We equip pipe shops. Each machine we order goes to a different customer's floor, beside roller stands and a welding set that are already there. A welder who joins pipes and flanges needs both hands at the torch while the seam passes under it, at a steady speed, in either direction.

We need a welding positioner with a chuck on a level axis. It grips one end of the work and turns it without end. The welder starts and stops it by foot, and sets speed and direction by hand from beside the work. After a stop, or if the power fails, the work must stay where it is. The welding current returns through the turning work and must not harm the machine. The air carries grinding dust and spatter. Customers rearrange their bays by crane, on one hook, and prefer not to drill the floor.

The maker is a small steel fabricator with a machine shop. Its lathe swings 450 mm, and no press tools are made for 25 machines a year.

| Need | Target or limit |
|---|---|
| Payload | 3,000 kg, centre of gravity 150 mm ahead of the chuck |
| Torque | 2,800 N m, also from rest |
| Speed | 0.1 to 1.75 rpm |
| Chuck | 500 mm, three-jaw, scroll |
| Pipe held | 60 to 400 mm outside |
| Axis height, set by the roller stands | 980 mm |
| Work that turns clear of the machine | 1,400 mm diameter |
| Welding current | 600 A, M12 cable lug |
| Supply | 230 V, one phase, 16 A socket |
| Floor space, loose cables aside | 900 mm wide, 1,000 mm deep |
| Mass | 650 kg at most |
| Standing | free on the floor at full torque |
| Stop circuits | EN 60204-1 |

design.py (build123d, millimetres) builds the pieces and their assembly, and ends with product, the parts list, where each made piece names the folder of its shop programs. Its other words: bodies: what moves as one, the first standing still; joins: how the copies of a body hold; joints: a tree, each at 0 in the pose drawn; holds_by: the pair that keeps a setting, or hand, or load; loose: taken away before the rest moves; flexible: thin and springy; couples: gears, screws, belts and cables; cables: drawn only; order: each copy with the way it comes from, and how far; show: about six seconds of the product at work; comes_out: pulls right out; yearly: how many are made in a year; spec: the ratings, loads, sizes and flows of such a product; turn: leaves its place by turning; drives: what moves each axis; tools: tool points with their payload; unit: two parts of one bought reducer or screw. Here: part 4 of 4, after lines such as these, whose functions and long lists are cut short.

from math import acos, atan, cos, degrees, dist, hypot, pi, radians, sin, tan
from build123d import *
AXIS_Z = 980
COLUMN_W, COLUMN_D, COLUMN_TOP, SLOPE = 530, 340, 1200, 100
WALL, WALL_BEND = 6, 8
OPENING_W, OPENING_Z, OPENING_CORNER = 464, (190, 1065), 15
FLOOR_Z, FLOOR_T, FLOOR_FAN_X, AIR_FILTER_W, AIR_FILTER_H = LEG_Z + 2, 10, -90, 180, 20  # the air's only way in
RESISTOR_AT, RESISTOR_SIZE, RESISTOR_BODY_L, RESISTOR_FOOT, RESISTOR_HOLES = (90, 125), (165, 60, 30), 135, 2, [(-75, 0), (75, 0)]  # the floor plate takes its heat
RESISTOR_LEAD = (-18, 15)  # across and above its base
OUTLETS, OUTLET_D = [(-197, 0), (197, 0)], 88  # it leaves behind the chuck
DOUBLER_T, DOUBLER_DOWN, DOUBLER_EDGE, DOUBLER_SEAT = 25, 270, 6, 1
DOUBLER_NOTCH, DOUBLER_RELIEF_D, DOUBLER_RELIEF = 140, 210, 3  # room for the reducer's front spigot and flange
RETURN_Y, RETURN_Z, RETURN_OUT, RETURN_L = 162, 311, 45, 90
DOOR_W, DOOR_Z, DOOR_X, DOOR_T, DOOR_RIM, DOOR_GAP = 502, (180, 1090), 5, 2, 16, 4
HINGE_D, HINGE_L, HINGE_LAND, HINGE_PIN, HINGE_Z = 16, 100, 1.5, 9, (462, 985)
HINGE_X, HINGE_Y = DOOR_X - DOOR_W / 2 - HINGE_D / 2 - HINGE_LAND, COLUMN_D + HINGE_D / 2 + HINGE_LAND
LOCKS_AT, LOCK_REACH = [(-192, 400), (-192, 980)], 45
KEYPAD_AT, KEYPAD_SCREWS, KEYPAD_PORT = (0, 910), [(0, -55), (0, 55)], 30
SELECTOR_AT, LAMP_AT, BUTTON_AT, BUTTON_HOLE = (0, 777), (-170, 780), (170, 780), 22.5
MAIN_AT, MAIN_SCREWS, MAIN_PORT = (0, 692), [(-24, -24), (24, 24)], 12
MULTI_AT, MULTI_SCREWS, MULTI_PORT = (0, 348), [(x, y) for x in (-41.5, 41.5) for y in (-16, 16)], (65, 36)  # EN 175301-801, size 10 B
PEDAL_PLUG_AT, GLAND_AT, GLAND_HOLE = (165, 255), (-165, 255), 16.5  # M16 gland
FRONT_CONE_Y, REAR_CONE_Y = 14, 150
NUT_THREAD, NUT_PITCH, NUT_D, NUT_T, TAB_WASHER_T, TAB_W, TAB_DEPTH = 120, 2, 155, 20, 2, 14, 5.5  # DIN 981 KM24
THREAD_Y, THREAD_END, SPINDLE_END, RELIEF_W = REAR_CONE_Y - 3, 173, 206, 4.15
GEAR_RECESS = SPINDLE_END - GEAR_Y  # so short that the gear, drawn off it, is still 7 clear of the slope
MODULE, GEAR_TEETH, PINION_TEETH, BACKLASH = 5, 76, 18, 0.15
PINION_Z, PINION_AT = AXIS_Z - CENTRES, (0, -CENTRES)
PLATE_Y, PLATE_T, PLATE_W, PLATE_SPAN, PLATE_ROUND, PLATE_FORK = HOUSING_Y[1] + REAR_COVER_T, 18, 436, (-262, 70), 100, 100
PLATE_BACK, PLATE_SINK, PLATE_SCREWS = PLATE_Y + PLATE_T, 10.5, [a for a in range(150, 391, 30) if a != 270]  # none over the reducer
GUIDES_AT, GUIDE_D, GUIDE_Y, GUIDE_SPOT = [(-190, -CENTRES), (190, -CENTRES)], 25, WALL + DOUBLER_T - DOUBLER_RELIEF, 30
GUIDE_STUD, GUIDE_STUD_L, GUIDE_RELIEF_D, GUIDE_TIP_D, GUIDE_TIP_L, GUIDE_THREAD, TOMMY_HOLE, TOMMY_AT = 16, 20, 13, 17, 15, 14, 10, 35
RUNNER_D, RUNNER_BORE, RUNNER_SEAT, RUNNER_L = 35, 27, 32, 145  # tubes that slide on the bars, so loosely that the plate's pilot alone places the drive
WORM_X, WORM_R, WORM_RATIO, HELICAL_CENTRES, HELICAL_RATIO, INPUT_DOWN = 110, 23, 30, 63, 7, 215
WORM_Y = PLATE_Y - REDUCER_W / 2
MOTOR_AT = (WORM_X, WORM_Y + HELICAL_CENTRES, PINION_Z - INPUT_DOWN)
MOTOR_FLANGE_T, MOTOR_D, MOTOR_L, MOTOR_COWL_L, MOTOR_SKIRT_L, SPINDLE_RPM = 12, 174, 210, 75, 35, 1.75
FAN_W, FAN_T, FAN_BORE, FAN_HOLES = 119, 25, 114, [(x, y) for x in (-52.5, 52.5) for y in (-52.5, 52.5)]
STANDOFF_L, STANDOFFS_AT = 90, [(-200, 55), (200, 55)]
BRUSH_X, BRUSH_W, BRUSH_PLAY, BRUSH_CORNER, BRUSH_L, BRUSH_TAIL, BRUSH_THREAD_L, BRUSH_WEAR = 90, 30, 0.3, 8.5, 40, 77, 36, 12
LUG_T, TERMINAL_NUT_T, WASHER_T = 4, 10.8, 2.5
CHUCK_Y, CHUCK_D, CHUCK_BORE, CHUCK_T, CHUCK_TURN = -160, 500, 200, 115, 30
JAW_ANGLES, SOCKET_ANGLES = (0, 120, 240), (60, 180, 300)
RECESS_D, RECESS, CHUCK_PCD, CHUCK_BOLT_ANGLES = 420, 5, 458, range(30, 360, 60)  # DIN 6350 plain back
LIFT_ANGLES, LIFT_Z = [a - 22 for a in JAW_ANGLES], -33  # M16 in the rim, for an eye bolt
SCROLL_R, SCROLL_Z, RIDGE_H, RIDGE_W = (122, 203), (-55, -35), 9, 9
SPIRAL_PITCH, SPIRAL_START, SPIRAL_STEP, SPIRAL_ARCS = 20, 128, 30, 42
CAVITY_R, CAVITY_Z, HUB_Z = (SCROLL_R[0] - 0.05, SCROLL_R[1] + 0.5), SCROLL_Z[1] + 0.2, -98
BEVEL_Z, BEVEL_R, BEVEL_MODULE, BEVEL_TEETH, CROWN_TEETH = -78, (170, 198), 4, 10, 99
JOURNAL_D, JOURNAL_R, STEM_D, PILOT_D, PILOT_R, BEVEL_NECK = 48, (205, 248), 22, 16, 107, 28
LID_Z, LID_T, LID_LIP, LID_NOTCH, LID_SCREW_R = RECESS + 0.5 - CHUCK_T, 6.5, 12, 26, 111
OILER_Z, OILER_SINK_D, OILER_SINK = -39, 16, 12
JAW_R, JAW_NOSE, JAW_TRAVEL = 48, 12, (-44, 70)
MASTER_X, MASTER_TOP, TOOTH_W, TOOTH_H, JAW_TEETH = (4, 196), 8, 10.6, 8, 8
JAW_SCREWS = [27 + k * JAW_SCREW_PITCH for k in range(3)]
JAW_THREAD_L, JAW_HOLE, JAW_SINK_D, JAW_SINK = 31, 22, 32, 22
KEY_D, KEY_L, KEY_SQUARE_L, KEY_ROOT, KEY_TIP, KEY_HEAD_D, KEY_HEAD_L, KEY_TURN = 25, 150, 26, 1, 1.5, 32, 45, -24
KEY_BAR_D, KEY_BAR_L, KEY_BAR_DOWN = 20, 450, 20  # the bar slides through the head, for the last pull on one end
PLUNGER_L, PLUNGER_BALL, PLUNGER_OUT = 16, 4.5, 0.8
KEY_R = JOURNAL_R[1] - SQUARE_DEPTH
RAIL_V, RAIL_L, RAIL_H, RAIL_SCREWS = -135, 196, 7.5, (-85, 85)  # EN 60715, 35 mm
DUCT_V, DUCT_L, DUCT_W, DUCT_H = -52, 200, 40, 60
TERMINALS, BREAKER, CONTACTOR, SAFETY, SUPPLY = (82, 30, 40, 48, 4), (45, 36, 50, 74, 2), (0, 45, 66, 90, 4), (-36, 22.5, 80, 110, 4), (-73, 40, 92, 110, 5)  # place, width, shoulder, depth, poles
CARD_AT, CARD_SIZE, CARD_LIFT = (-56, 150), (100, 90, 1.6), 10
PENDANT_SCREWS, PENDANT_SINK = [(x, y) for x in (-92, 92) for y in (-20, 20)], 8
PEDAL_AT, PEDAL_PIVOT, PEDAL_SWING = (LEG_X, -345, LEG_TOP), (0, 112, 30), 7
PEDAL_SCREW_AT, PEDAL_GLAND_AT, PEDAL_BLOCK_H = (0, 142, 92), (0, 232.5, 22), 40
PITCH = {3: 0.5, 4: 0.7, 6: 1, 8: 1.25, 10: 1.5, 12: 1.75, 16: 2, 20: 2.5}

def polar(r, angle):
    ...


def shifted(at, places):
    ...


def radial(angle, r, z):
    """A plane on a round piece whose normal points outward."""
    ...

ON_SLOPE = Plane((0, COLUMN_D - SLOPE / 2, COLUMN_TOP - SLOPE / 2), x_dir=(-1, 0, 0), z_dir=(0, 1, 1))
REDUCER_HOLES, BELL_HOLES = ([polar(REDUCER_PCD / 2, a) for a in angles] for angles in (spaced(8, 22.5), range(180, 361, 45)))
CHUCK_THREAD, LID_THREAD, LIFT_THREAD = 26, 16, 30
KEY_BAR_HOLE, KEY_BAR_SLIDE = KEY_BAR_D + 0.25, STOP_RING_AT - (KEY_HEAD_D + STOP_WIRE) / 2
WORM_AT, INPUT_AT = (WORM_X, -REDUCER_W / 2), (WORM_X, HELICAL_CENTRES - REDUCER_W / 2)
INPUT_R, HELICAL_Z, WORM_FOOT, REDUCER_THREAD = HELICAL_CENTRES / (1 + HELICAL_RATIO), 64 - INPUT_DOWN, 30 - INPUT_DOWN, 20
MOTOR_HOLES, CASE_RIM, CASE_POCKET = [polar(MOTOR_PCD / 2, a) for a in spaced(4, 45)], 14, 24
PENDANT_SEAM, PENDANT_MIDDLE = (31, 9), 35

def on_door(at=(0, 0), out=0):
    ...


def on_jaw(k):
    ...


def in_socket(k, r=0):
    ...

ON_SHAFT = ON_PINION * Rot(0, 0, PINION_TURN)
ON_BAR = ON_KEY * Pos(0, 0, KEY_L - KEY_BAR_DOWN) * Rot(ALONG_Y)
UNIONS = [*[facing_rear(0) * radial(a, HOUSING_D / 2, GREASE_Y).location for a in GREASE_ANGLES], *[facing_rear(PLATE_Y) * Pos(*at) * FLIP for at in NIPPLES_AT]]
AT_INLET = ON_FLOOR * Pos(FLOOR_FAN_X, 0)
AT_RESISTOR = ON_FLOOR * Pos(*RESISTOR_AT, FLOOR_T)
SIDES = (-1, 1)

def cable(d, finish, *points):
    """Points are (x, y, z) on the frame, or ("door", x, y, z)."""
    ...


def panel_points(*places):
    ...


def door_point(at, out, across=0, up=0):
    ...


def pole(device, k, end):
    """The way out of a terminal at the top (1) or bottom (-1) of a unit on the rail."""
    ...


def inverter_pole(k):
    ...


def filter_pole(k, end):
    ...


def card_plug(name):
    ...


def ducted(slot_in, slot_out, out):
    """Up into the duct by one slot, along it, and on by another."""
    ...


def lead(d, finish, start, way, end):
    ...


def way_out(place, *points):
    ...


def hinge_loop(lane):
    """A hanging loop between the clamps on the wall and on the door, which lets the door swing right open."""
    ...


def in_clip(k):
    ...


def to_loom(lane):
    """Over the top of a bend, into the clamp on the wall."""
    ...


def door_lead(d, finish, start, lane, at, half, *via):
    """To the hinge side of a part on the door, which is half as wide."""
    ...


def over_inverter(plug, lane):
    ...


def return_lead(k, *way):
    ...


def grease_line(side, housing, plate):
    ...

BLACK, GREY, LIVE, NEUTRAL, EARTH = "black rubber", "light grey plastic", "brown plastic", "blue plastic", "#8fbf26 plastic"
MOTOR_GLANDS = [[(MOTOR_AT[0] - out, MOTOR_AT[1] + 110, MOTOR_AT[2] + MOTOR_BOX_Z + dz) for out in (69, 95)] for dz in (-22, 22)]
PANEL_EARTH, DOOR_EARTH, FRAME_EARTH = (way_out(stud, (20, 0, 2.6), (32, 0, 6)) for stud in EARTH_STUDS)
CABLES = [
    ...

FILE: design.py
    *[lead(3.5, colour, pole(BREAKER, k, 1), ducted(30 + 20 * k, -70 + 40 * k, 30 + 10 * k), filter_pole(k, -1)) for k, colour in enumerate((LIVE, NEUTRAL))],
    *[lead(3.5, colour, filter_pole(k, 1), panel_points((-62 + 28 * k, 90, 54), (-40 + 20 * k, 20, 66), (-17 + 11 * k, DUCT_V, 72)), pole(CONTACTOR, k, 1)) for k, colour in enumerate((LIVE, NEUTRAL))],
    *[lead(3.5, colour, pole(CONTACTOR, k, -1), panel_points((-17 + 11 * k, RAIL_V - 48, 96), (-10 + 11 * k, RAIL_V, 108), (10 + 11 * k, DUCT_V, 104)), inverter_pole(k)) for k, colour in enumerate((LIVE, NEUTRAL))],
    *[lead(2.5, colour, pole(BREAKER, k, 1), panel_points((30 + 16 * k, DUCT_V - 22, 68 + 5 * k), (-15, DUCT_V - 6 + 6 * k, 88)), pole(SUPPLY, 4 - k, 1)) for k, colour in enumerate((LIVE, NEUTRAL))],
    lead(10, "orange plastic", inverter_pole(4), [(-165, 178, 352), (-100, 242, 366)], MOTOR_GLANDS[0]),
    lead(7, "orange plastic", inverter_pole(7), [(-194, 164, 325), (-182, 215, 215), (-140, 262, 145), (-60, 277, 129)], way_out(AT_RESISTOR, *[(-RESISTOR_BODY_L / 2 - out, *RESISTOR_LEAD) for out in (0, 25)])),
    # protective earth
    door_lead(3.5, EARTH, [*pole(TERMINALS, 1, 1), *ducted(70, 90, 24), (-236, 92, 440), (-238, 145, 600)], 2, (MAIN_AT[0], MAIN_AT[1] - 16), 29, (-132, 338, 600)),
    cable(3.5, EARTH, *pole(TERMINALS, 3, 1), *ducted(90, 90, 34), (-236, 102, 435), (-238, 155, 596), *to_loom(3), *hinge_loop(3), *[("door", *p) for p in ((-170, 340, 570), *reversed(DOOR_EARTH))]),
    lead(3.5, EARTH, pole(TERMINALS, 3, -1), [(-226, 104, 202)], FRAME_EARTH),
    lead(3.5, EARTH, pole(TERMINALS, 2, -1), panel_points((102, -197, 20)), PANEL_EARTH),
    lead(3.5, EARTH, pole(TERMINALS, 2, 1), panel_points((86, DUCT_V - 28, 66), (86, DUCT_V, 78)), inverter_pole(8)),
    lead(2.5, EARTH, pole(TERMINALS, 0, 1), panel_points((70, DUCT_V - 19, 48), (55, DUCT_V, 52), (-40, DUCT_V, 54), (-66, DUCT_V - 6, 76)), pole(SUPPLY, 2, 1)),
    # 24 V and signals
    *[lead(2.5, colour, pole(SUPPLY, k, 1), panel_points((-88 + 6 * k, 20, 84)), card_plug("supply")) for k, colour in enumerate(("red plastic", NEUTRAL))],
    lead(6, GREY, card_plug("contactor"), panel_points((-30, 70, 78), (5, DUCT_V + 10, 80)), pole(CONTACTOR, 3, 1)),
    lead(6, GREY, card_plug("safety"), panel_points((-96, 110, 76), (-70, 10, 98), (-48, DUCT_V - 4, 92)), pole(SAFETY, 0, 1)),
    lead(4, GREY, pole(SAFETY, 3, 1), panel_points((-22, DUCT_V - 6, 106), (20, DUCT_V - 10, 124), (66, DUCT_V + 8, 116)), inverter_pole(6)),
    lead(6, GREY, card_plug("inverter"), panel_points((-12, 90, 100), (-4, 0, 124), (25, -22, 118)), inverter_pole(3)),
    lead(6, GREY, card_plug("motor"), [(-45, 140, 505), (-35, 232, 452)], MOTOR_GLANDS[1]),
    lead(3, BLACK, card_plug("motor"), [(-38, 130, 475), (-14, 166, 330), (-12, 169, 255)], [(MOTOR_AT[0] - out, MOTOR_AT[1], MOTOR_AT[2] - MOTOR_L - MOTOR_COWL_L - FAN_T / 2) for out in (FAN_W / 2, 100)]),
    lead(3, BLACK, card_plug("motor"), [(-75, 160, 455), (-70, 190, 290), (-8, 180, 172)], way_out(AT_INLET, *[(out, 0, FLOOR_T + 12) for out in (FAN_W / 2, 80)])),
    cable(5, GREY, *card_plug("stop"), (-100, 122, 560), (-140, 150, 598), (-205, 190, 612), (-240, 235, 645), (-248, 278, 740), *in_clip(2), (-250, 280, 1085), (-238, 279, 1128), *in_clip(1), *in_clip(0),
          *way_out(ON_SLOPE.location, (18, 0, -24), (2, 0, -19), (0, 0, -10), (0, 0, 6), (0, 0, 22))),
    door_lead(5, GREY, [*inverter_pole(5), (-222, 172, 392), (-234, 165, 555)], 4, KEYPAD_AT, 14.5, (-100, 332, 760)),
    door_lead(4, GREY, [*inverter_pole(2), (-200, 197, 385), (-226, 184, 555)], 5, SELECTOR_AT, 15, (-90, 338, 720)),
    door_lead(4, GREY, over_inverter("door", 0), 6, LAMP_AT, 15, (70, 332, 620)),
    door_lead(4, GREY, over_inverter("door", 1), 7, BUTTON_AT, 15, (-205, 326, 690)),
    cable(8, GREY, *over_inverter("pendant", 2), *to_loom(8), *hinge_loop(8), ("door", -58, 335, 572), ("door", -20, 325, 510), door_point(MULTI_AT, -42, 8, 40), door_point(MULTI_AT, -12)),
    cable(5, GREY, *over_inverter("pedal", 3), *to_loom(9), *hinge_loop(9), ("door", -58, 342, 556), ("door", -38, 335, 500), ("door", -100, 312, 330), door_point(PEDAL_PLUG_AT, -48, -6, 14), door_point(PEDAL_PLUG_AT, -22)),
    # welding current: down the right wall, away from the signals
    return_lead(0, (125, 318, 858), (205, 312, 835), (243, 290, 775), (245, 200, 600)),
    return_lead(1, (-55, 312, 850), (30, 303, 830), (150, 303, 815), (218, 304, 765), (241, 280, 690), (241, 150, 560), (242, 70, 440)),
    # grease, from the nipples behind the guard's ports to the bearings
    grease_line(-1, UNIONS[0], UNIONS[2]), grease_line(1, UNIONS[1], UNIONS[3]),
]


# ---- The product
def made(name, material, finish, **more):
    return {name: {"folder": name.lower().replace(" ", "_"), "material": material, "finish": finish, **more}}


def unit(bought, **parts):
    """The parts of one bought unit: material, finish, grams and, if it has any, threads."""
    return {name.replace("_", " "): {"bought": bought, "material": p[0], "finish": p[1], "grams": p[2], **({"threads": p[3]} if p[3:] else {})} for name, p in parts.items()}


def thread(d, start, end, male=False, pitch=None, at=((0, 0),)):
    return [{"male": male, "d": d, "pitch": pitch or PITCH[d], "from": [*p, start], "to": [*p, end]} for p in at]


def thread_along(d, place, depth, pitch=None):
    start, end = (list(place.from_local_coords((0, 0, z))) for z in (0, -depth))
    return {"male": False, "d": d, "pitch": pitch or PITCH[d], "from": start, "to": end}


def copies(name, *numbers):
    return [f"{name}-{n}" for n in (numbers if len(numbers) > 1 else range(1, numbers[0] + 1))]


def put(names, way, travel):
    return {"put": names if isinstance(names, list) else [names], "from": [round(v, 4) for v in way], "travel": travel}


def through(names, *moves):
    return {"put": names if isinstance(names, list) else [names], "path": [list(move) for move in moves]}


def inside(names, *moves):
    """Off its place by the moves, and out through the door opening."""
    return through(names, *moves, (0, COLUMN_D, 0))


def outward(angle):
    x, z = polar(1, angle + CHUCK_TURN)
    return [x, 0, z]


def hinge(name, on, at, axis, **more):
    return {"name": name, "type": "hinge", "on": on, "moves": name, "at": list(at), "axis": list(axis), **more}


ORANGE, DARK, S235, S355, ZINC = "#e85f26 paint", "#3b3735 paint", "mild steel S235", "structural steel S355", "zinc steel"
FRONT, REAR, ABOVE, BELOW, LEFT, RIGHT, OFF_SLOPE = (0, -1, 0), (0, 1, 0), (0, 0, 1), (0, 0, -1), (-1, 0, 0), (1, 0, 0), tuple(ON_SLOPE.z_dir)
ALONG_BAR = list(Plane(ON_BAR).z_dir)
MASTERS = ["First master jaw-1", "Second master jaw-1", "Third master jaw-1"]
LOAD_AT = [0, CHUCK_Y - 150, AXIS_Z]
SCROLL_RATIO = BEVEL_TEETH / CROWN_TEETH
KEY_RANGE = [round(mm / SPIRAL_PITCH * 360 / SCROLL_RATIO) for mm in JAW_TRAVEL]
OPERATORS = ("Selector", "Lamp", "Reset")
BARREL_THREAD, BLOCK_THREAD = thread(22, 0, -18, True, 1.5), thread(22, -DOOR_T, -10, pitch=1.5)
DOOR_FRONT_PARTS = ["Keypad-1", "Keypad display-1", *[f"{n} head-1" for n in OPERATORS], "Main switch plate-1", "Multipole base-1", "Pedal socket-1", "Mains gland-1", *copies("Lock housing", 2), "Rating plate-1", *copies("Legend plate", 3)]
DOOR_BACK_PARTS = [*copies("Keypad screw", 2), *[f"{n} block-1" for n in OPERATORS], "Main switch body-1", "Pedal socket nut-1", "Gland nut-1", *copies("Lock nut", 2)]
FRAME_STUDS, DOOR_STUDS = copies("Weld stud", 2, 3, 4), copies("Weld stud", 1, 5, 6)
EARTH_STACK = ("Earth lug", "Lock washer", "Earth nut")
RAIL_DEVICES = ["Power supply-1", "Safety relay-1", "Contactor-1", "Breaker-1", "Terminal block-1"]
GEARED_MOTOR = ["Reducer case-1", "Reducer wheel-1", "Reducer worm-1", "Reducer input-1", "Motor housing-1", "Motor rotor-1", "Motor brake-1", "Motor cowl-1", *copies("Motor bolt", 4)]
CHUCK_FIXED = ["Chuck body-1", "Chuck cover-1", *copies("Chuck cover screw", 3), *copies("Pinion keeper", 3)]
JAWS = [[master, f"Top jaw-{k}", f"Long jaw screw-{k}", f"Short jaw screw-{k}"] for k, master in enumerate(MASTERS, 1)]
CHUCK_THREADS = [
    *thread(16, -CHUCK_T, CHUCK_THREAD - CHUCK_T, at=[polar(CHUCK_PCD / 2, a) for a in CHUCK_BOLT_ANGLES]),
    *thread(10, -CHUCK_T, BEVEL_Z - JOURNAL_D / 2, at=[polar(CHUCK_PCD / 2, a) for a in SOCKET_ANGLES]),
    *thread(8, HUB_Z, HUB_Z + LID_THREAD, at=[polar(LID_SCREW_R, a) for a in JAW_ANGLES]),
    *[thread_along(16, radial(a, CHUCK_D / 2, LIFT_Z), LIFT_THREAD) for a in LIFT_ANGLES], thread_along(8, radial(SOCKET_ANGLES[2], CHUCK_D / 2 - OILER_SINK, OILER_Z), 10, 1),
]
MASTER_JAW = ("case-hardening steel 16MnCr5", "blackened steel", 2800, thread(20, MASTER_TOP, MASTER_TOP - JAW_THREAD_L, at=[(x, 0) for x in JAW_SCREWS]))

product = {
    "name": "Pipe welding positioner, 3,000 kg, with 500 mm chuck",
    "yearly": 25,
    "pieces": {
        **{k: v for name in ("Front shell", "Rear shell", "Floor plate", "Lifting boss", "Panel post", "Reel pin") for k, v in made(name, S235, ORANGE).items()},
        **made("Leg", S355, ORANGE),
        **made("Doubler", S355, ORANGE, threads=thread(GUIDE_STUD, DOUBLER_RELIEF - DOUBLER_T, 0, at=GUIDES_AT)),
        **{k: v for name in ("Bearing housing", "Reducer plate", "Pinion bell") for k, v in made(name, S355, "blackened steel").items()},
        **made("Foot bracket", S355, "#6f655e paint"),
        **made("Foot", S235, "black paint"),
        **made("Key holder", S235, "grey paint"),
        **made("Cable hook", S235, DARK),
        **made("Reel washer", S235, DARK),
        **made("Door", "steel DC01", ORANGE),
        **made("Rating plate", "aluminium 5052-H32", "aluminium"),
        **made("Spindle", "steel C45", "steel", threads=thread(NUT_THREAD, THREAD_Y + RELIEF_W, THREAD_END, True, NUT_PITCH)),
        **made("Rear cover", S235, "blackened steel"),
        **made("Spur gear", "steel C45", "steel"),
        **made("Pinion shaft", "alloy steel 42CrMo4", "steel"),
        **made("Gear guard", "steel DC01", "yellow paint"),
        **made("Contact ring", "phosphor bronze", "bronze"),
        **made("Brush", "copper", "copper", threads=thread(12, BRUSH_L + BRUSH_TAIL - BRUSH_THREAD_L, BRUSH_L + BRUSH_TAIL, True)),
        **made("Brush holder", "phenolic laminate", "#6b4423 plastic"),
        **made("Stud bush", "phenolic laminate", "#6b4423 plastic"),
        **made("Brush spring", "spring steel", "steel"),
        **made("Adapter plate", "steel C45", "blackened steel"),
        **made("Key shank", "alloy steel 42CrMo4", "blackened steel"),
        **made("Key handle", "steel C45", "steel"),
        **made("Electrical panel", "galvanised steel DX51D", ZINC),
        **made("Relay card", "FR4", "green"),
        **made("Guide bar", "steel C45", "steel", threads=thread(GUIDE_STUD, -GUIDE_STUD_L, -RELIEF_W, True)),
        **made("Guide tube", S355, "steel"),
        # Screws of M10 and more in drive and spindle are class 12.9, on bare faces, with thread locker; the rear cover goes on with flange sealant
        **{name: {"bought": size} for name, size in {
            "Foot screw": "ISO4762 M10x30", "Hook bolt": "ISO4017 M10x20", "Blanking screw": "ISO4026 M10x10", "Reel bolt": "ISO4017 M12x25", "Flange screw": "ISO4762 M12x30", "Locating pin": "ISO2338 10x35",
            "Rear cover screw": "ISO10642 M8x20", "Gear screw": "ISO4762 M16x40", "Ring screw": "ISO10642 M6x16", "Adapter dowel": "ISO2338 16x35", "Adapter screw": "ISO4762 M16x45", "Wing nut": "DIN315 M12",
            "Plate bolt": "ISO4762 M10x35", "Reducer bolt": "ISO4762 M10x25", "Bell screw": "ISO4762 M10x30", "Guard screw": "ISO4762 M6x12", "Guard nut": "CLINCH M6",
            "Holder washer": "ISO7089 M6", "Holder screw": "ISO4762 M6x25", "Stud washer": "ISO7089 M12", "Panel screw": "ISO4762 M6x12", "Screen screw": "ISO4762 M4x8",
            "Switchgear screw": "ISO4762 M4x8", "Resistor screw": "ISO4762 M4x8", "Card screw": "ISO4762 M3x6", "Earth stud": "ISO4017 M6x12", "Earth nut": "ISO4032 M6", "Clamp nut": "ISO4032 M6", "Stop screw": "ISO4762 M4x8",
            "Fan screw": "ISO4762 M4x30", "Floor fan screw": "ISO4762 M4x40", "Keypad screw": "ISO4762 M4x10", "Main switch screw": "ISO4762 M4x16", "Multipole screw": "ISO4762 M4x12", "Multipole nut": "ISO10511 M4",
        }.items()},
        # With the key's bar slid to one end, two hands of 300 N at 340 mm give 200 N m, and 245 MPa in the bar.
        # The jaws then turn a smooth 219 pipe with 1,600 N m, and one of 400 with the full 2,800; long work lies on roller stands
        **unit("three-jaw scroll chuck 500 mm, DIN 6350 plain back, steel body, two-piece jaws, scroll and guides hardened and ground",
               Chuck_body=("steel C45", "blackened steel", 85000, CHUCK_THREADS), Chuck_cover=("cast iron", "blackened steel", 8200), Scroll=("alloy steel 42CrMo4", "steel", 10600),
               Key_pinion=("alloy steel 42CrMo4", "steel", 940), First_master_jaw=MASTER_JAW, Second_master_jaw=MASTER_JAW, Third_master_jaw=MASTER_JAW, Top_jaw=("case-hardening steel 16MnCr5", "blackened steel", 2430),
               Pinion_keeper=("steel", "blackened steel", 7, thread(10, 0, -11, True)), Chuck_cover_screw=("steel", "blackened steel", 13, thread(8, -5, -25, True)),
               Long_jaw_screw=("steel", "blackened steel", 285, thread(20, -28, -80, True)), Short_jaw_screw=("steel", "blackened steel", 225, thread(20, 0, -55, True))),
        **unit("set screw M8 x 16 with a sprung ball, slotted, 15 to 30 N", Ball_plunger=("mild steel", "steel", 5, thread(8, PLUNGER_OUT, PLUNGER_OUT + PLUNGER_L, True))),
        **unit("round wire snap ring DIN 7993 A20, on a shaft 20, wire 2", Handle_ring=("spring steel", "steel", 1.4)),
        **unit("male-female hexagon standoff M6 x 90 + 12, 10 across flats, steel", Guard_standoff=("mild steel", ZINC, 60, thread(6, 0, -12, True) + thread(6, STANDOFF_L, STANDOFF_L - 13))),
        **unit("low head socket cap screw DIN 7984 M16 x 35", Chuck_bolt=("steel", "blackened steel", 75, thread(16, 0, -35, True))),
        **unit("hexagon weld nut DIN 929 M10", Weld_nut=("mild steel", "steel", 10, thread(10, -1.1, 8))),
        **unit("hexagon nut DIN 934 M12, brass", Terminal_nut=("brass", "brass", 16, thread(12, 0, TERMINAL_NUT_T))),
        **unit("threaded rod DIN 976 M12 x 90, copper", Return_stud=("copper", "copper", 75, thread(12, 0, -RETURN_L, True))),
        **unit("compression fitting M8 x 1, straight, for 6 mm grease tube", Grease_union=("brass", "nickel", 14, thread(8, 0, -5.5, True, 1))),
        **unit("flat cable clamp, 92 wide, foam-lined, for two M6 studs", Loom_clamp=("PA6", "black plastic", 14)),
        **unit("self-adhesive cable clip 20 x 20, for 5 mm cable", Cable_clip=("PA6", "black plastic", 1.5)),
        **unit("eye bolt DIN580 M16, 700 kg, steel C15E, zinc-plated", Eye_bolt=("steel", ZINC, 273, thread(16, 0, -27, True))),
        **unit("hydraulic lubricating nipple, M8 x 1", Grease_nipple=(ZINC, ZINC, 4, thread(8, 0, -5.5, True, 1))),
        **unit("wire basket spool BS 300, EN ISO 544", Wire_basket=("steel", "copper", 400)),
        **unit("taper roller bearing 32024 X, 120 x 180 x 38", Bearing_cup=("bearing steel 100Cr6", "ground steel", 1000), Bearing_cone=("bearing steel 100Cr6", "ground steel", 2250)),
        **unit("rotary shaft seal 180 x 210 x 15, type A, nbr", Front_seal=("rubber NBR", BLACK, 270)),
        **unit("rotary shaft seal 105 x 130 x 12, type A, nbr", Rear_seal=("rubber NBR", BLACK, 105)),
        **unit("parallel key DIN6885 A 20 x 12 x 90, steel C45", Gear_key=("steel C45", "steel", 161)),
        **unit("parallel key DIN6885 A 12 x 8 x 110, steel C45", Pinion_key=("steel C45", "steel", 81)),
        **unit("slotted bearing locknut KM24, M120 x 2, DIN 981", Slotted_nut=("steel", "steel", 1050, thread(NUT_THREAD, 0, NUT_T, pitch=NUT_PITCH))),
        **unit("tab washer MB24, DIN 5406", Tab_washer=("steel", "steel", 105)),
        **unit("deep groove ball bearing 6208-2RS, 40 x 80 x 18", Outboard_inner_ring=("bearing steel 100Cr6", "ground steel", 120), Outboard_outer_ring=("bearing steel 100Cr6", "ground steel", 250)),
        "Shaft circlip": {"bought": "shaft circlip DIN 471 40 x 1.75, groove 37.5 x 1.85", "material": "spring steel", "finish": "blackened steel", "grams": 6, "flexible": True},
        "Bore circlip": {"bought": "bore circlip DIN 472 80 x 2.5, groove 83.5 x 2.65", "material": "spring steel", "finish": "blackened steel", "grams": 24, "flexible": True},
        **unit("helical-worm reducer, size 110, 210 to 1, 1,100 N m, hollow shaft 42, with IEC induction motor 90S B5 for inverter duty, 1.1 kW, 1420 rpm, 230/400 V, thermistor and 24 V spring brake 16 N m",
               Reducer_case=("cast iron", "#4d6f96 paint", 31000, [*[thread_along(10, Plane((x, 0, z), z_dir=REAR), REDUCER_THREAD) for x, z in REDUCER_HOLES], *thread(10, -INPUT_DOWN, 16 - INPUT_DOWN, at=shifted(INPUT_AT, MOTOR_HOLES))]),
               Reducer_wheel=("phosphor bronze", "bronze", 10000), Reducer_worm=("case-hardening steel 16MnCr5", "ground steel", 3200), Reducer_input=("steel", "steel", 400),
               Motor_housing=("aluminium", "grey paint", 8500), Motor_rotor=("steel C45", "steel", 3700), Motor_brake=("steel", ZINC, 2800),
               Motor_cowl=("mild steel", "black paint", 1000, thread(4, -MOTOR_COWL_L, 7 - MOTOR_COWL_L, at=FAN_HOLES)), Motor_bolt=("steel", ZINC, 25, thread(10, 0, -25, True))),
        **unit("axial fan 24 V 8 W, 119 x 119 x 25", Fan=("PBT-GF30", "black plastic", 180)),
        **unit("air inlet filter 180 x 180 for a 119 mm fan, G3 mat, snap-on grille, IP54",
               Air_filter_frame=("ABS V0", "black plastic", 100, thread(4, 0, -8, at=FAN_HOLES)), Air_filter_mat=("foam", "light grey plastic", 8), Air_filter_grille=("ABS V0", "black plastic", 32)),
        **unit("air outlet screen 92 x 92, stainless gauze in a frame", Outlet_screen=("stainless steel 304", "stainless steel", 25)),
        **unit("tube cable lug 50 mm2, M12", Cable_lug=("copper", "tin", 40)),
        **unit("crimp ring lug 2.5 mm2, M6, for the earth wire", Earth_lug=("copper", "tin", 3)),
        **unit("weld stud ISO 13918 PT M6 x 12, copper-plated steel", Weld_stud=("mild steel", "copper", 3, thread(6, 0, 12, True))),
        **unit("toothed lock washer DIN 6798 A, M6", Lock_washer=("spring steel", ZINC, 0.3)),
        **unit("rubber grommet for a 12 mm hole", Cable_bush=("rubber", BLACK, 2)),
        **unit("top-hat rail EN 60715, 35 x 7.5", Rail=("galvanised steel", ZINC, 70)),
        **unit("slotted wire duct 40 x 60", Wire_duct=("PVC", "grey plastic", 80)),
        **unit("clip-on earth terminal block 4 mm2, 4 bridged ways", Terminal_block=("PA6 V0", EARTH, 60)),
        **unit("clip-on circuit breaker C16, 2 poles, 230 V", Breaker=("PA6 V0", "white plastic", 220)),
        **unit("clip-on contactor 25 A, 3 poles + 1 NC mirror contact, coil 24 V DC", Contactor=("PA6 V0", "#40444a plastic", 480)),
        **unit("clip-on safety relay 24 V DC, two channels, monitored reset, 3 NO 6 A, PL e", Safety_relay=("PA6 V0", "yellow plastic", 190)),
        **unit("clip-on power supply 230 V to 24 V DC, 120 W", Power_supply=("PC V0", "#3d5f8f plastic", 500)),
        **unit("frequency inverter 1.1 kW, 1 x 230 V in, 3 x 230 V 5.5 A out, sensorless vector, separate torque limits for driving and braking, braking chopper, safe torque off", Inverter=("PC-ABS V0", "#2b3038 plastic", 1600)),
        **unit("braking resistor 100 ohm 200 W, self-protecting, in an aluminium case 165 x 60 x 30, IP54", Braking_resistor=("aluminium", "aluminium", 500)),
        **unit("mains filter 250 V 16 A", Mains_filter=("steel", "tin", 240), Filter_terminals=("PA6 V0", "grey plastic", 14)),
        **unit("hexagon standoff M3 x 10, male and female", Card_spacer=("brass", "nickel", 2, thread(3, 0, -6, True) + thread(3, CARD_LIFT, CARD_LIFT - 7))),
        **unit("cable gland M16 x 1.5, cable 4.5 to 10 mm, IP68", Mains_gland=("PA6", "black plastic", 7, thread(16, 0, -9, True, 1.5)), Gland_nut=("PA6", "black plastic", 2, thread(16, 0, 5, pitch=1.5))),
        **unit("emergency stop button in a yellow box, 24 V 6 A, 2 NC", Stop_base=("ABS", "light grey plastic", 60), Stop_lid=("ABS", "yellow plastic", 70), Stop_head=("PA6", "red plastic", 14)),
        **unit("self-adhesive foam door seal 8 x 6", Door_seal=("foam", BLACK, 15)),
        **unit("loose-pin hinge for welding, 16 x 100", Frame_knuckle=(S235, "steel", 55), Door_knuckle=(S235, "steel", 51), Hinge_pin=("steel C45", ZINC, 52)),
        **unit("quarter-turn cabinet lock, double bit, cam 45", Lock_housing=("zinc", "chrome", 30, thread(20, 0, -18, True, 1.5)), Lock_nut=("steel", ZINC, 12, thread(20, 0, 5, pitch=1.5)), Lock_cam=("steel", "blackened steel", 50)),
        **unit("door keypad with display for the inverter, 24 V", Keypad=("ABS", "#2c3640 plastic", 210, thread(4, 0, 10, at=KEYPAD_SCREWS)), Keypad_display=("PC", "#8d9690 plastic", 5)),

        **unit("rotary switch for a 22 mm hole, local or remote, 24 V 6 A", Selector_head=("PA6", "black plastic", 19, BARREL_THREAD), Selector_block=("PA6", "grey plastic", 23, BLOCK_THREAD)),
        **unit("signal lamp 22 mm, LED, 24 V AC/DC, white", Lamp_head=("PC", "white plastic", 15, BARREL_THREAD), Lamp_block=("PA6", "grey plastic", 15, BLOCK_THREAD)),
        **unit("industrial push button 22 mm, momentary, 1 NO", Reset_head=("PC", "blue plastic", 15, BARREL_THREAD), Reset_block=("PA6", "grey plastic", 23, BLOCK_THREAD)),
        **unit("self-adhesive legend plate 40 x 13", Legend_plate=("ABS", "yellow plastic", 0.5)),
        **unit("main switch 25 A 400 V, 3 poles and PE terminal, padlock handle", Main_switch_plate=("ABS", "yellow plastic", 35), Main_switch_knob=("PA6", "red plastic", 20), Main_switch_body=("PA6 V0", "black plastic", 150, thread(4, -DOOR_T, -14, at=MAIN_SCREWS))),
        **unit("multipole connector, size 10 B, 10 pins, 16 A, with locking levers", Multipole_base=("aluminium", "#6d706c paint", 170), Multipole_hood=("aluminium", "#6d706c paint", 190)),
        **unit("circular connector 22 mm, 4 pins, 10 A, keyed", Pedal_socket=("PA6", "black plastic", 18, thread(22, 0, -22, True, 1)), Pedal_socket_nut=("brass", "nickel", 6, thread(22, 0, 4, pitch=1)), Pedal_plug=("PA6", "black plastic", 30)),
        **unit("pendant control station, 24 V, with stop button (2 NC), direction selector and 10 k speed knob", Pendant_gasket=("rubber", BLACK, 90), Pendant_front=("PP", "yellow plastic", 170),
               Pendant_back=("PP", "yellow plastic", 180, thread(4, PENDANT_SEAM[0], PENDANT_SEAM[0] - 15, at=PENDANT_SCREWS)),
               Pendant_controls=("PA6", "black plastic", 120), Pendant_stop=("PA6", "red plastic", 30), Pendant_screw=("steel", "blackened steel", 4, thread(4, -25, -45, True))),
        **unit("foot switch, momentary, 1 NO + 1 NC, 10 A 250 V, with guard", Pedal_tread=("PA6", "black plastic", 160), Pedal_hood=("aluminium", "#d8474a paint", 950),
               Pedal_base=("aluminium", "black paint", 900, [*thread(6, PEDAL_BLOCK_H, PEDAL_BLOCK_H - 15, at=[PEDAL_SCREW_AT[:2]]), thread_along(16, Plane(PEDAL_GLAND_AT, z_dir=REAR), 10, 1.5)]),
               Pedal_screw=("steel", ZINC, 16, thread(6, -40, -65, True)), Pedal_gland=("brass", "nickel", 40, thread(16, 0, -9, True, 1.5))),
        **unit("European mains plug CEE 7/7, 16 A", Mains_plug=("PVC", "black plastic", 60)),
    },
    "bodies": {
        "frame": ["Front shell-1"],
        "spindle": ["Spindle-1", "Spur gear-1", "Gear key-1", *copies("Gear screw", 6), "Contact ring-1", *copies("Ring screw", 6), "Tab washer-1", "Slotted nut-1", *copies("Bearing cone", 2),
                    "Adapter plate-1", "Adapter dowel-1", *copies("Adapter screw", 9), *copies("Chuck bolt", 6), *CHUCK_FIXED, "Grease nipple-3"],
        "pinion": ["Pinion shaft-1", "Pinion key-1", "Outboard inner ring-1", "Shaft circlip-1", "Reducer wheel-1"],
        "worm": ["Reducer worm-1"],
        "motor": ["Motor rotor-1", "Reducer input-1"],
        "scroll": ["Scroll-1"],
        **{f"key pinion {k}": [f"Key pinion-{k}"] for k in (1, 2, 3)},
        **{f"jaw {k}": jaw for k, jaw in enumerate(JAWS, 1)},
        "key": ["Key shank-1", "Ball plunger-1"],
        "key bar": ["Key handle-1", *copies("Handle ring", 2)],
        "door": ["Door-1", *DOOR_STUDS, *copies("Door knuckle", 2), *copies("Hinge pin", 2), *DOOR_FRONT_PARTS, *DOOR_BACK_PARTS, *[f"{name}-2" for name in EARTH_STACK], "Loom clamp-2", *copies("Clamp nut", 3, 4),
                 "Main switch knob-1", *copies("Main switch screw", 2), *copies("Multipole screw", 4), *copies("Multipole nut", 4), "Multipole hood-1", "Pedal plug-1"],
        **{f"lock {k}": [f"Lock cam-{k}"] for k in (1, 2)},
        "pedal": ["Pedal tread-1"],
    },
    "joins": [
        # MAG fillet welds, the studs by capacitor discharge; the column's outside corners are ground flush
        *[["Front shell-1", name, "weld"] for name in ("Rear shell-1", "Doubler-1", "Floor plate-1", "Key holder-1", "Reel pin-1", *copies("Leg", 2), *copies("Panel post", 4), *FRAME_STUDS)],
        *[["Rear shell-1", name, "weld"] for name in ("Lifting boss-1", *copies("Weld nut", 2), "Floor plate-1", "Doubler-1", *copies("Leg", 2), *copies("Frame knuckle", 2))],
        *[[f"Foot bracket-{k}", f"Leg-{2 - k % 2}", "weld"] for k in (1, 2, 3, 4)],
        *[["Door-1", name, "weld"] for name in DOOR_STUDS + copies("Door knuckle", 2)],
        *[["Bearing housing-1", name, "press"] for name in (*copies("Bearing cup", 2), "Front seal-1", "Locating pin-2")],
        ["Locating pin-1", "Doubler-1", "press"], ["Rear seal-1", "Rear cover-1", "press"], ["Outboard inner ring-1", "Pinion shaft-1", "press"],
        ["Shaft circlip-1", "Pinion shaft-1", "snap"], ["Bore circlip-1", "Pinion bell-1", "snap"], *[[name, "Key handle-1", "snap"] for name in copies("Handle ring", 2)],
        *[["Reducer plate-1", name, "press"] for name in copies("Guide tube", 2)],
        *[["Spindle-1", name, "press"] for name in ("Bearing cone-1", "Adapter dowel-1")],
        *[["Gear guard-1", name, "press"] for name in copies("Guard nut", 4)],
        *[["Rail-1", name, "clamp"] for name in RAIL_DEVICES],
        ["Door seal-1", "Rear shell-1", "glue"], *[[name, "Door-1", "glue"] for name in ("Rating plate-1", *copies("Legend plate", 3))],
        *[[name, "Rear shell-1", "glue"] for name in copies("Cable clip", 2)], ["Cable clip-3", "Front shell-1", "glue"],
        ["Pendant back-1", "Rear shell-1", "rests"], ["Pedal base-1", "Leg-2", "rests"],
    ],
    "joints": [
        hinge("spindle", "frame", (0, FRONT_CONE_Y, AXIS_Z), REAR),
        hinge("pinion", "frame", (0, PLATE_Y, PINION_Z), REAR),
        hinge("worm", "frame", (WORM_X, WORM_Y, PINION_Z), ABOVE),
        hinge("motor", "frame", MOTOR_AT, ABOVE),
        hinge("key pinion 1", "spindle", in_socket(0, KEY_R).position, outward(SOCKET_ANGLES[0]), range=KEY_RANGE),
        hinge("scroll", "spindle", (0, CHUCK_Y - SCROLL_Z[0], AXIS_Z), REAR),
        *[hinge(f"key pinion {k + 1}", "spindle", in_socket(k, KEY_R).position, outward(SOCKET_ANGLES[k])) for k in (1, 2)],
        *[{"name": f"jaw {k + 1}", "type": "slide", "on": "spindle", "moves": f"jaw {k + 1}", "at": list(on_jaw(k).position), "axis": outward(JAW_ANGLES[k]), "range": list(JAW_TRAVEL), "comes_out": True} for k in range(3)],
        {"name": "key", "type": "slide", "on": "key pinion 1", "moves": "key", "at": list(in_socket(0, KEY_R).position), "axis": ABOVE, "range": [0, 60], "loose": True},
        {"name": "key bar", "type": "turn-slide", "on": "key", "moves": "key bar", "at": list(ON_BAR.position), "axis": ALONG_BAR, "range": [-KEY_BAR_SLIDE, KEY_BAR_SLIDE], "holds_by": ["Ball plunger-1", "Key handle-1"]},
        *[hinge(f"lock {k + 1}", "door", on_door(at).position, REAR, range=[0, 90], holds_by=[f"Lock cam-{k + 1}", f"Lock housing-{k + 1}"]) for k, at in enumerate(LOCKS_AT)],
        hinge("door", "frame", (HINGE_X, HINGE_Y, HINGE_Z[0]), ABOVE, range=[0, 180], after={"lock 1": 90, "lock 2": 90}, lifts_off=True, holds_by="hand"),
        hinge("pedal", "frame", Vector(PEDAL_AT) + Vector(PEDAL_PIVOT), RIGHT, range=[0, PEDAL_SWING], holds_by=["Pedal tread-1", "Pedal base-1"]),  # it keeps no setting: the unit's own spring lifts it when the foot lets go
    ],
    "couples": [
        {"follows": "pinion", "drive": "spindle", "ratio": -GEAR_TEETH / PINION_TEETH, "between": ["Pinion shaft-1", "Spur gear-1"]},
        {"follows": "worm", "drive": "pinion", "ratio": WORM_RATIO, "between": ["Reducer worm-1", "Reducer wheel-1"], "unit": True},
        {"follows": "motor", "drive": "worm", "ratio": -HELICAL_RATIO, "between": ["Reducer input-1", "Reducer worm-1"], "unit": True},
        {"follows": "scroll", "drive": "key pinion 1", "ratio": SCROLL_RATIO, "between": ["Scroll-1", "Key pinion-1"]},
        *[{"follows": f"key pinion {k}", "drive": "scroll", "ratio": 1 / SCROLL_RATIO, "between": [f"Key pinion-{k}", "Scroll-1"]} for k in (2, 3)],
        *[{"follows": f"jaw {k}", "drive": "scroll", "ratio": SPIRAL_PITCH / 360, "between": [MASTERS[k - 1], "Scroll-1"]} for k in (1, 2, 3)],
    ],
    # The inverter's higher torque limit is the motor's rated 7.4 N m, used below; the lower, for light work on free feet, is 2.2 N m. 887 to 1 in all gives 1.75 rpm at 55 Hz. The helical pair passes 0.97, the spur pair 0.95,
    # and the worm (lead 7.2 degrees) 0.50 from rest and 0.72 running: 3,020 N m from rest, and 4,350 at most, which is 1,085 of the reducer's 1,100.
    # The rated 2,800 N m asks 700 of it, the peak 850; the brake holds the load.
    "drives": [{"joint": "spindle", "by": ["Motor housing-1", "Motor rotor-1"], "rated": 2800, "peak": 3400, "speed": SPINDLE_RPM * 6, "brake": True}],
    "tools": [{"on": "Chuck body-1", "at": LOAD_AT, "payload_kg": 3000}],
    "cables": CABLES,
    "order": [
        {"put": ["Front shell-1"]},
        put(copies("Panel post", 4), REAR, 360), put(FRAME_STUDS, RIGHT, 20),
        put("Doubler-1", REAR, 340),
        put("Leg-1", LEFT, 100), put("Leg-2", RIGHT, 100), put("Floor plate-1", BELOW, 40),
        {"group": "rear shell", "steps": [{"put": ["Rear shell-1"]}, put(["Lifting boss-1", *copies("Weld nut", 2)], BELOW, 40), put(copies("Frame knuckle", 2), REAR, 30)]}, put("@rear shell", REAR, 360),
        put(copies("Foot bracket", 4), BELOW, 30), put("Key holder-1", LEFT, 30), put("Reel pin-1", RIGHT, 30),
        put(copies("Foot", 4), BELOW, 20), put(copies("Foot screw", 4), BELOW, 115),
        put("Wire basket-1", RIGHT, 120), put("Reel washer-1", RIGHT, 20), put("Reel bolt-1", RIGHT, 35),
        put("Stud bush-1", RIGHT, 20), inside("Stud bush-2", (-70, 0, 0)), put("Return stud-1", RIGHT, 100), put("Stud washer-1", RIGHT, 50), inside("Stud washer-2", (-70, 0, 0)),
        put("Terminal nut-5", RIGHT, 50), put("Wing nut-1", RIGHT, 50), *[inside(name, (-70, 0, 0)) for name in ("Terminal nut-6", "Cable lug-3", "Cable lug-4", "Terminal nut-7")],
        put(["Air filter frame-1", "Air filter mat-1", "Air filter grille-1"], BELOW, 20), inside("Fan-2", (0, 0, 100)), inside(copies("Floor fan screw", 4), (0, 0, 100)),
        inside("Braking resistor-1", (0, 0, 100)), inside(copies("Resistor screw", 2), (0, 0, 100)),
        put([*copies("Outlet screen", 2), "Locating pin-1"], FRONT, 30), put(copies("Screen screw", 8), FRONT, 20), inside(copies("Cable clip", 2), (0, 0, -120)), inside("Cable clip-3", (40, 0, 0)),
        # The bearings are set, and both ends sealed, on the bench; each seal goes over the spindle with its back first
        {"group": "cartridge", "steps": [
            {"put": ["Bearing housing-1"]}, put("Bearing cup-1", FRONT, 70), put(["Bearing cup-2", "Locating pin-2"], REAR, 70),
            {"group": "spindle", "steps": [{"put": ["Spindle-1"]}, put("Bearing cone-1", REAR, 200), put("Adapter dowel-1", FRONT, 30)]}, put("@spindle", FRONT, 230),
            put("Bearing cone-2", REAR, 110), put("Tab washer-1", REAR, 70), put("Slotted nut-1", REAR, 70), put("Front seal-1", FRONT, 45),
            {"group": "rear cover", "steps": [{"put": ["Rear cover-1"]}, put("Rear seal-1", REAR, 20)]}, put("@rear cover", REAR, 50), put(copies("Rear cover screw", 4), REAR, 30)]},
        put("@cartridge", FRONT, 210), put(copies("Flange screw", 12), FRONT, 50), *[inside(f"Grease union-{k}", (s * 20, 0, 0)) for k, s in enumerate(SIDES, 1)],
        *[inside(names, (40, 0, 0)) for names in (*(f"{name}-3" for name in EARTH_STACK), "Loom clamp-1", copies("Clamp nut", 2))],
        {"group": "panel", "steps": [
            {"put": ["Electrical panel-1"]}, put("Earth stud-1", FRONT, 20), *[put(f"{name}-1", REAR, 20) for name in EARTH_STACK], put(["Rail-1", "Wire duct-1", "Inverter-1", *copies("Card spacer", 4)], REAR, 20),
            put(["Mains filter-1", *copies("Filter terminals", 2)], REAR, 20),
            put(copies("Switchgear screw", 8), REAR, 15), *[put(name, LEFT, 200) for name in RAIL_DEVICES], put("Relay card-1", REAR, 20), put(copies("Card screw", 4), REAR, 15)]},
        inside("@panel", (0, 10, 0), (0, 0, 30)), put(copies("Panel screw", 4), REAR, 20), put(copies("Guide bar", 2), REAR, COLUMN_D),
        # The hoist sets the drive on the guide bars while its plate is still outside; it then slides past the wired panel, and up the lead-in onto its pilot
        {"group": "drive", "steps": [
            {"put": GEARED_MOTOR}, put("Fan-1", BELOW, 45), put(copies("Fan screw", 4), BELOW, 45),
            {"group": "plate", "steps": [{"put": ["Reducer plate-1"]}, put([*copies("Guide tube", 2), *copies("Grease union", 3, 4)], FRONT, 25), put(copies("Grease nipple", 2), REAR, 20)]},
            put("@plate", REAR, RUNNER_L + 10), put(copies("Reducer bolt", 8), REAR, 40)]},
        put("@drive", REAR, COLUMN_D), put(copies("Plate bolt", len(PLATE_SCREWS)), REAR, 50),
        # The gear comes in under the spindle's end, and rises onto it
        {"group": "gear", "steps": [{"put": ["Spur gear-1"]}, put("Gear key-1", FRONT, 20), put("Contact ring-1", REAR, 40), put(copies("Ring screw", 6), REAR, 50)]},
        inside("@gear", (0, GEAR_RECESS + 1, 0), (0, 6, -6), (0, 0, -119)), put(copies("Gear screw", 6), REAR, 80),
        {"group": "pinion", "steps": [
            {"put": ["Pinion shaft-1"]}, put("Pinion key-1", Plane(ON_SHAFT).x_dir, 15), put("Pinion bell-1", REAR, 110), put(["Outboard inner ring-1", "Outboard outer ring-1"], REAR, 30), put(["Shaft circlip-1", "Bore circlip-1"], REAR, 15)]},
        put("@pinion", REAR, 300), put(copies("Bell screw", 5), REAR, 120), put(copies("Guard standoff", 2), REAR, 120),
        {"group": "guard", "steps": [{"put": ["Gear guard-1"]}, put(copies("Guard nut", 4), FRONT, 20)]}, put("@guard", REAR, 160), put(copies("Guard screw", 4), REAR, 20),
        # Each holder comes out with its brush and spring in it, after the lug and two screws
        *[step for k in (1, 2) for step in (
            {"group": f"brush {k}", "steps": [{"put": [f"Brush holder-{k}"]}, put(f"Brush spring-{k}", FRONT, 70), put(f"Brush-{k}", FRONT, 120), put(f"Terminal nut-{k}", REAR, 30)]}, put(f"@brush {k}", REAR, 120))],
        put(copies("Holder washer", 4), REAR, 20), put(copies("Holder screw", 4), REAR, 30), put(copies("Cable lug", 2), REAR, 25), put(copies("Terminal nut", 3, 4), REAR, 20),
        {"group": "chuck", "steps": [
            {"put": [*CHUCK_FIXED, "Scroll-1", *copies("Key pinion", 3), *[name for jaw in JAWS for name in jaw]]}, put("Grease nipple-3", outward(SOCKET_ANGLES[2]), 25),
            put("Adapter plate-1", REAR, 30), put(copies("Chuck bolt", 6), REAR, 50)]},
        put("@chuck", FRONT, 40), put(copies("Adapter screw", 9), FRONT, 230),  # hung by an eye bolt in its rim; screwed through its bore, by a hexagon bit on an extension
        put("Stop base-1", OFF_SLOPE, 20), put([*copies("Stop screw", 2), "Cable bush-1"], OFF_SLOPE, 30), put(["Stop lid-1", "Stop head-1"], OFF_SLOPE, 20),
        put(["Eye bolt-1", "Cable hook-1", "Blanking screw-1"], ABOVE, 35), put("Hook bolt-1", ABOVE, 20), put("Door seal-1", REAR, 30),
        {"group": "door", "steps": [
            {"put": ["Door-1"]}, put(copies("Door knuckle", 2), LEFT, 20), put(DOOR_STUDS, FRONT, 20), put(DOOR_FRONT_PARTS, REAR, 50), put(DOOR_BACK_PARTS, FRONT, 50), put(copies("Lock cam", 2), FRONT, 40),
            *[put(f"{name}-2", FRONT, 30) for name in EARTH_STACK], put("Loom clamp-2", FRONT, 30), put(copies("Clamp nut", 3, 4), FRONT, 30),
            put([*copies("Main switch screw", 2), *copies("Multipole screw", 4), "Main switch knob-1"], REAR, 30), put(copies("Multipole nut", 4), FRONT, 20), put(["Multipole hood-1", "Pedal plug-1"], REAR, 30)]},
        {**through("@door", (-14, 0, 0), (0, 80, 0)), "turn": {"at": [OPENING_W / 2, COLUMN_D - WALL, 0], "axis": BELOW, "angle": 2}}, put(copies("Hinge pin", 2), ABOVE, HINGE_L),
        put(["Pendant back-1", "Pendant gasket-1", "Pendant front-1", "Pendant controls-1", "Pendant stop-1", *copies("Pendant screw", 4)], ABOVE, 30),
        put(["Pedal base-1", "Pedal tread-1", "Pedal hood-1", "Pedal screw-1", "Pedal gland-1"], ABOVE, 30), put("Mains plug-1", ABOVE, 30),
        put("Key shank-1", ABOVE, 30), put("Key handle-1", ALONG_BAR, KEY_BAR_L / 2 + KEY_HEAD_D), put("Ball plunger-1", ABOVE, 20),
        *[put(f"Handle ring-{k}", [s * v for v in ALONG_BAR], 15) for k, s in enumerate(SIDES, 1)],
    ],
    "show": [
        {"move": {"key pinion 1": -3600 - KEY_TURN}, "seconds": 2},
        {"move": {"key": 60}, "seconds": 0.5},
        {"move": {"pedal": PEDAL_SWING}, "seconds": 0.3},
        {"move": {"spindle": 360}, "seconds": 4, "steady": True},
        {"move": {"pedal": 0}, "seconds": 0.3},
    ],
    "spec": {
        "grams": 550000,
        "volts": 230,
        "watts": 1100,
        "flows": [{"of": "air", "in": [FLOOR_FAN_X + FAN_BORE / 4, COLUMN_D / 2 + FAN_BORE / 4, FLOOR_Z + FLOOR_T / 2], "out": [OUTLETS[1][0], WALL, AXIS_Z]}],
        # Standing free, it resists 1,530 N m and 2.9 more for each kg that the chuck carries; for more torque, as with work on stands, it is anchored through the foot brackets
        "loads": [{"on": "Chuck body-1", "newtons": 29430, "way": BELOW, "at": LOAD_AT}, {"joint": "spindle", "newton_metres": 2800}],
    },
}
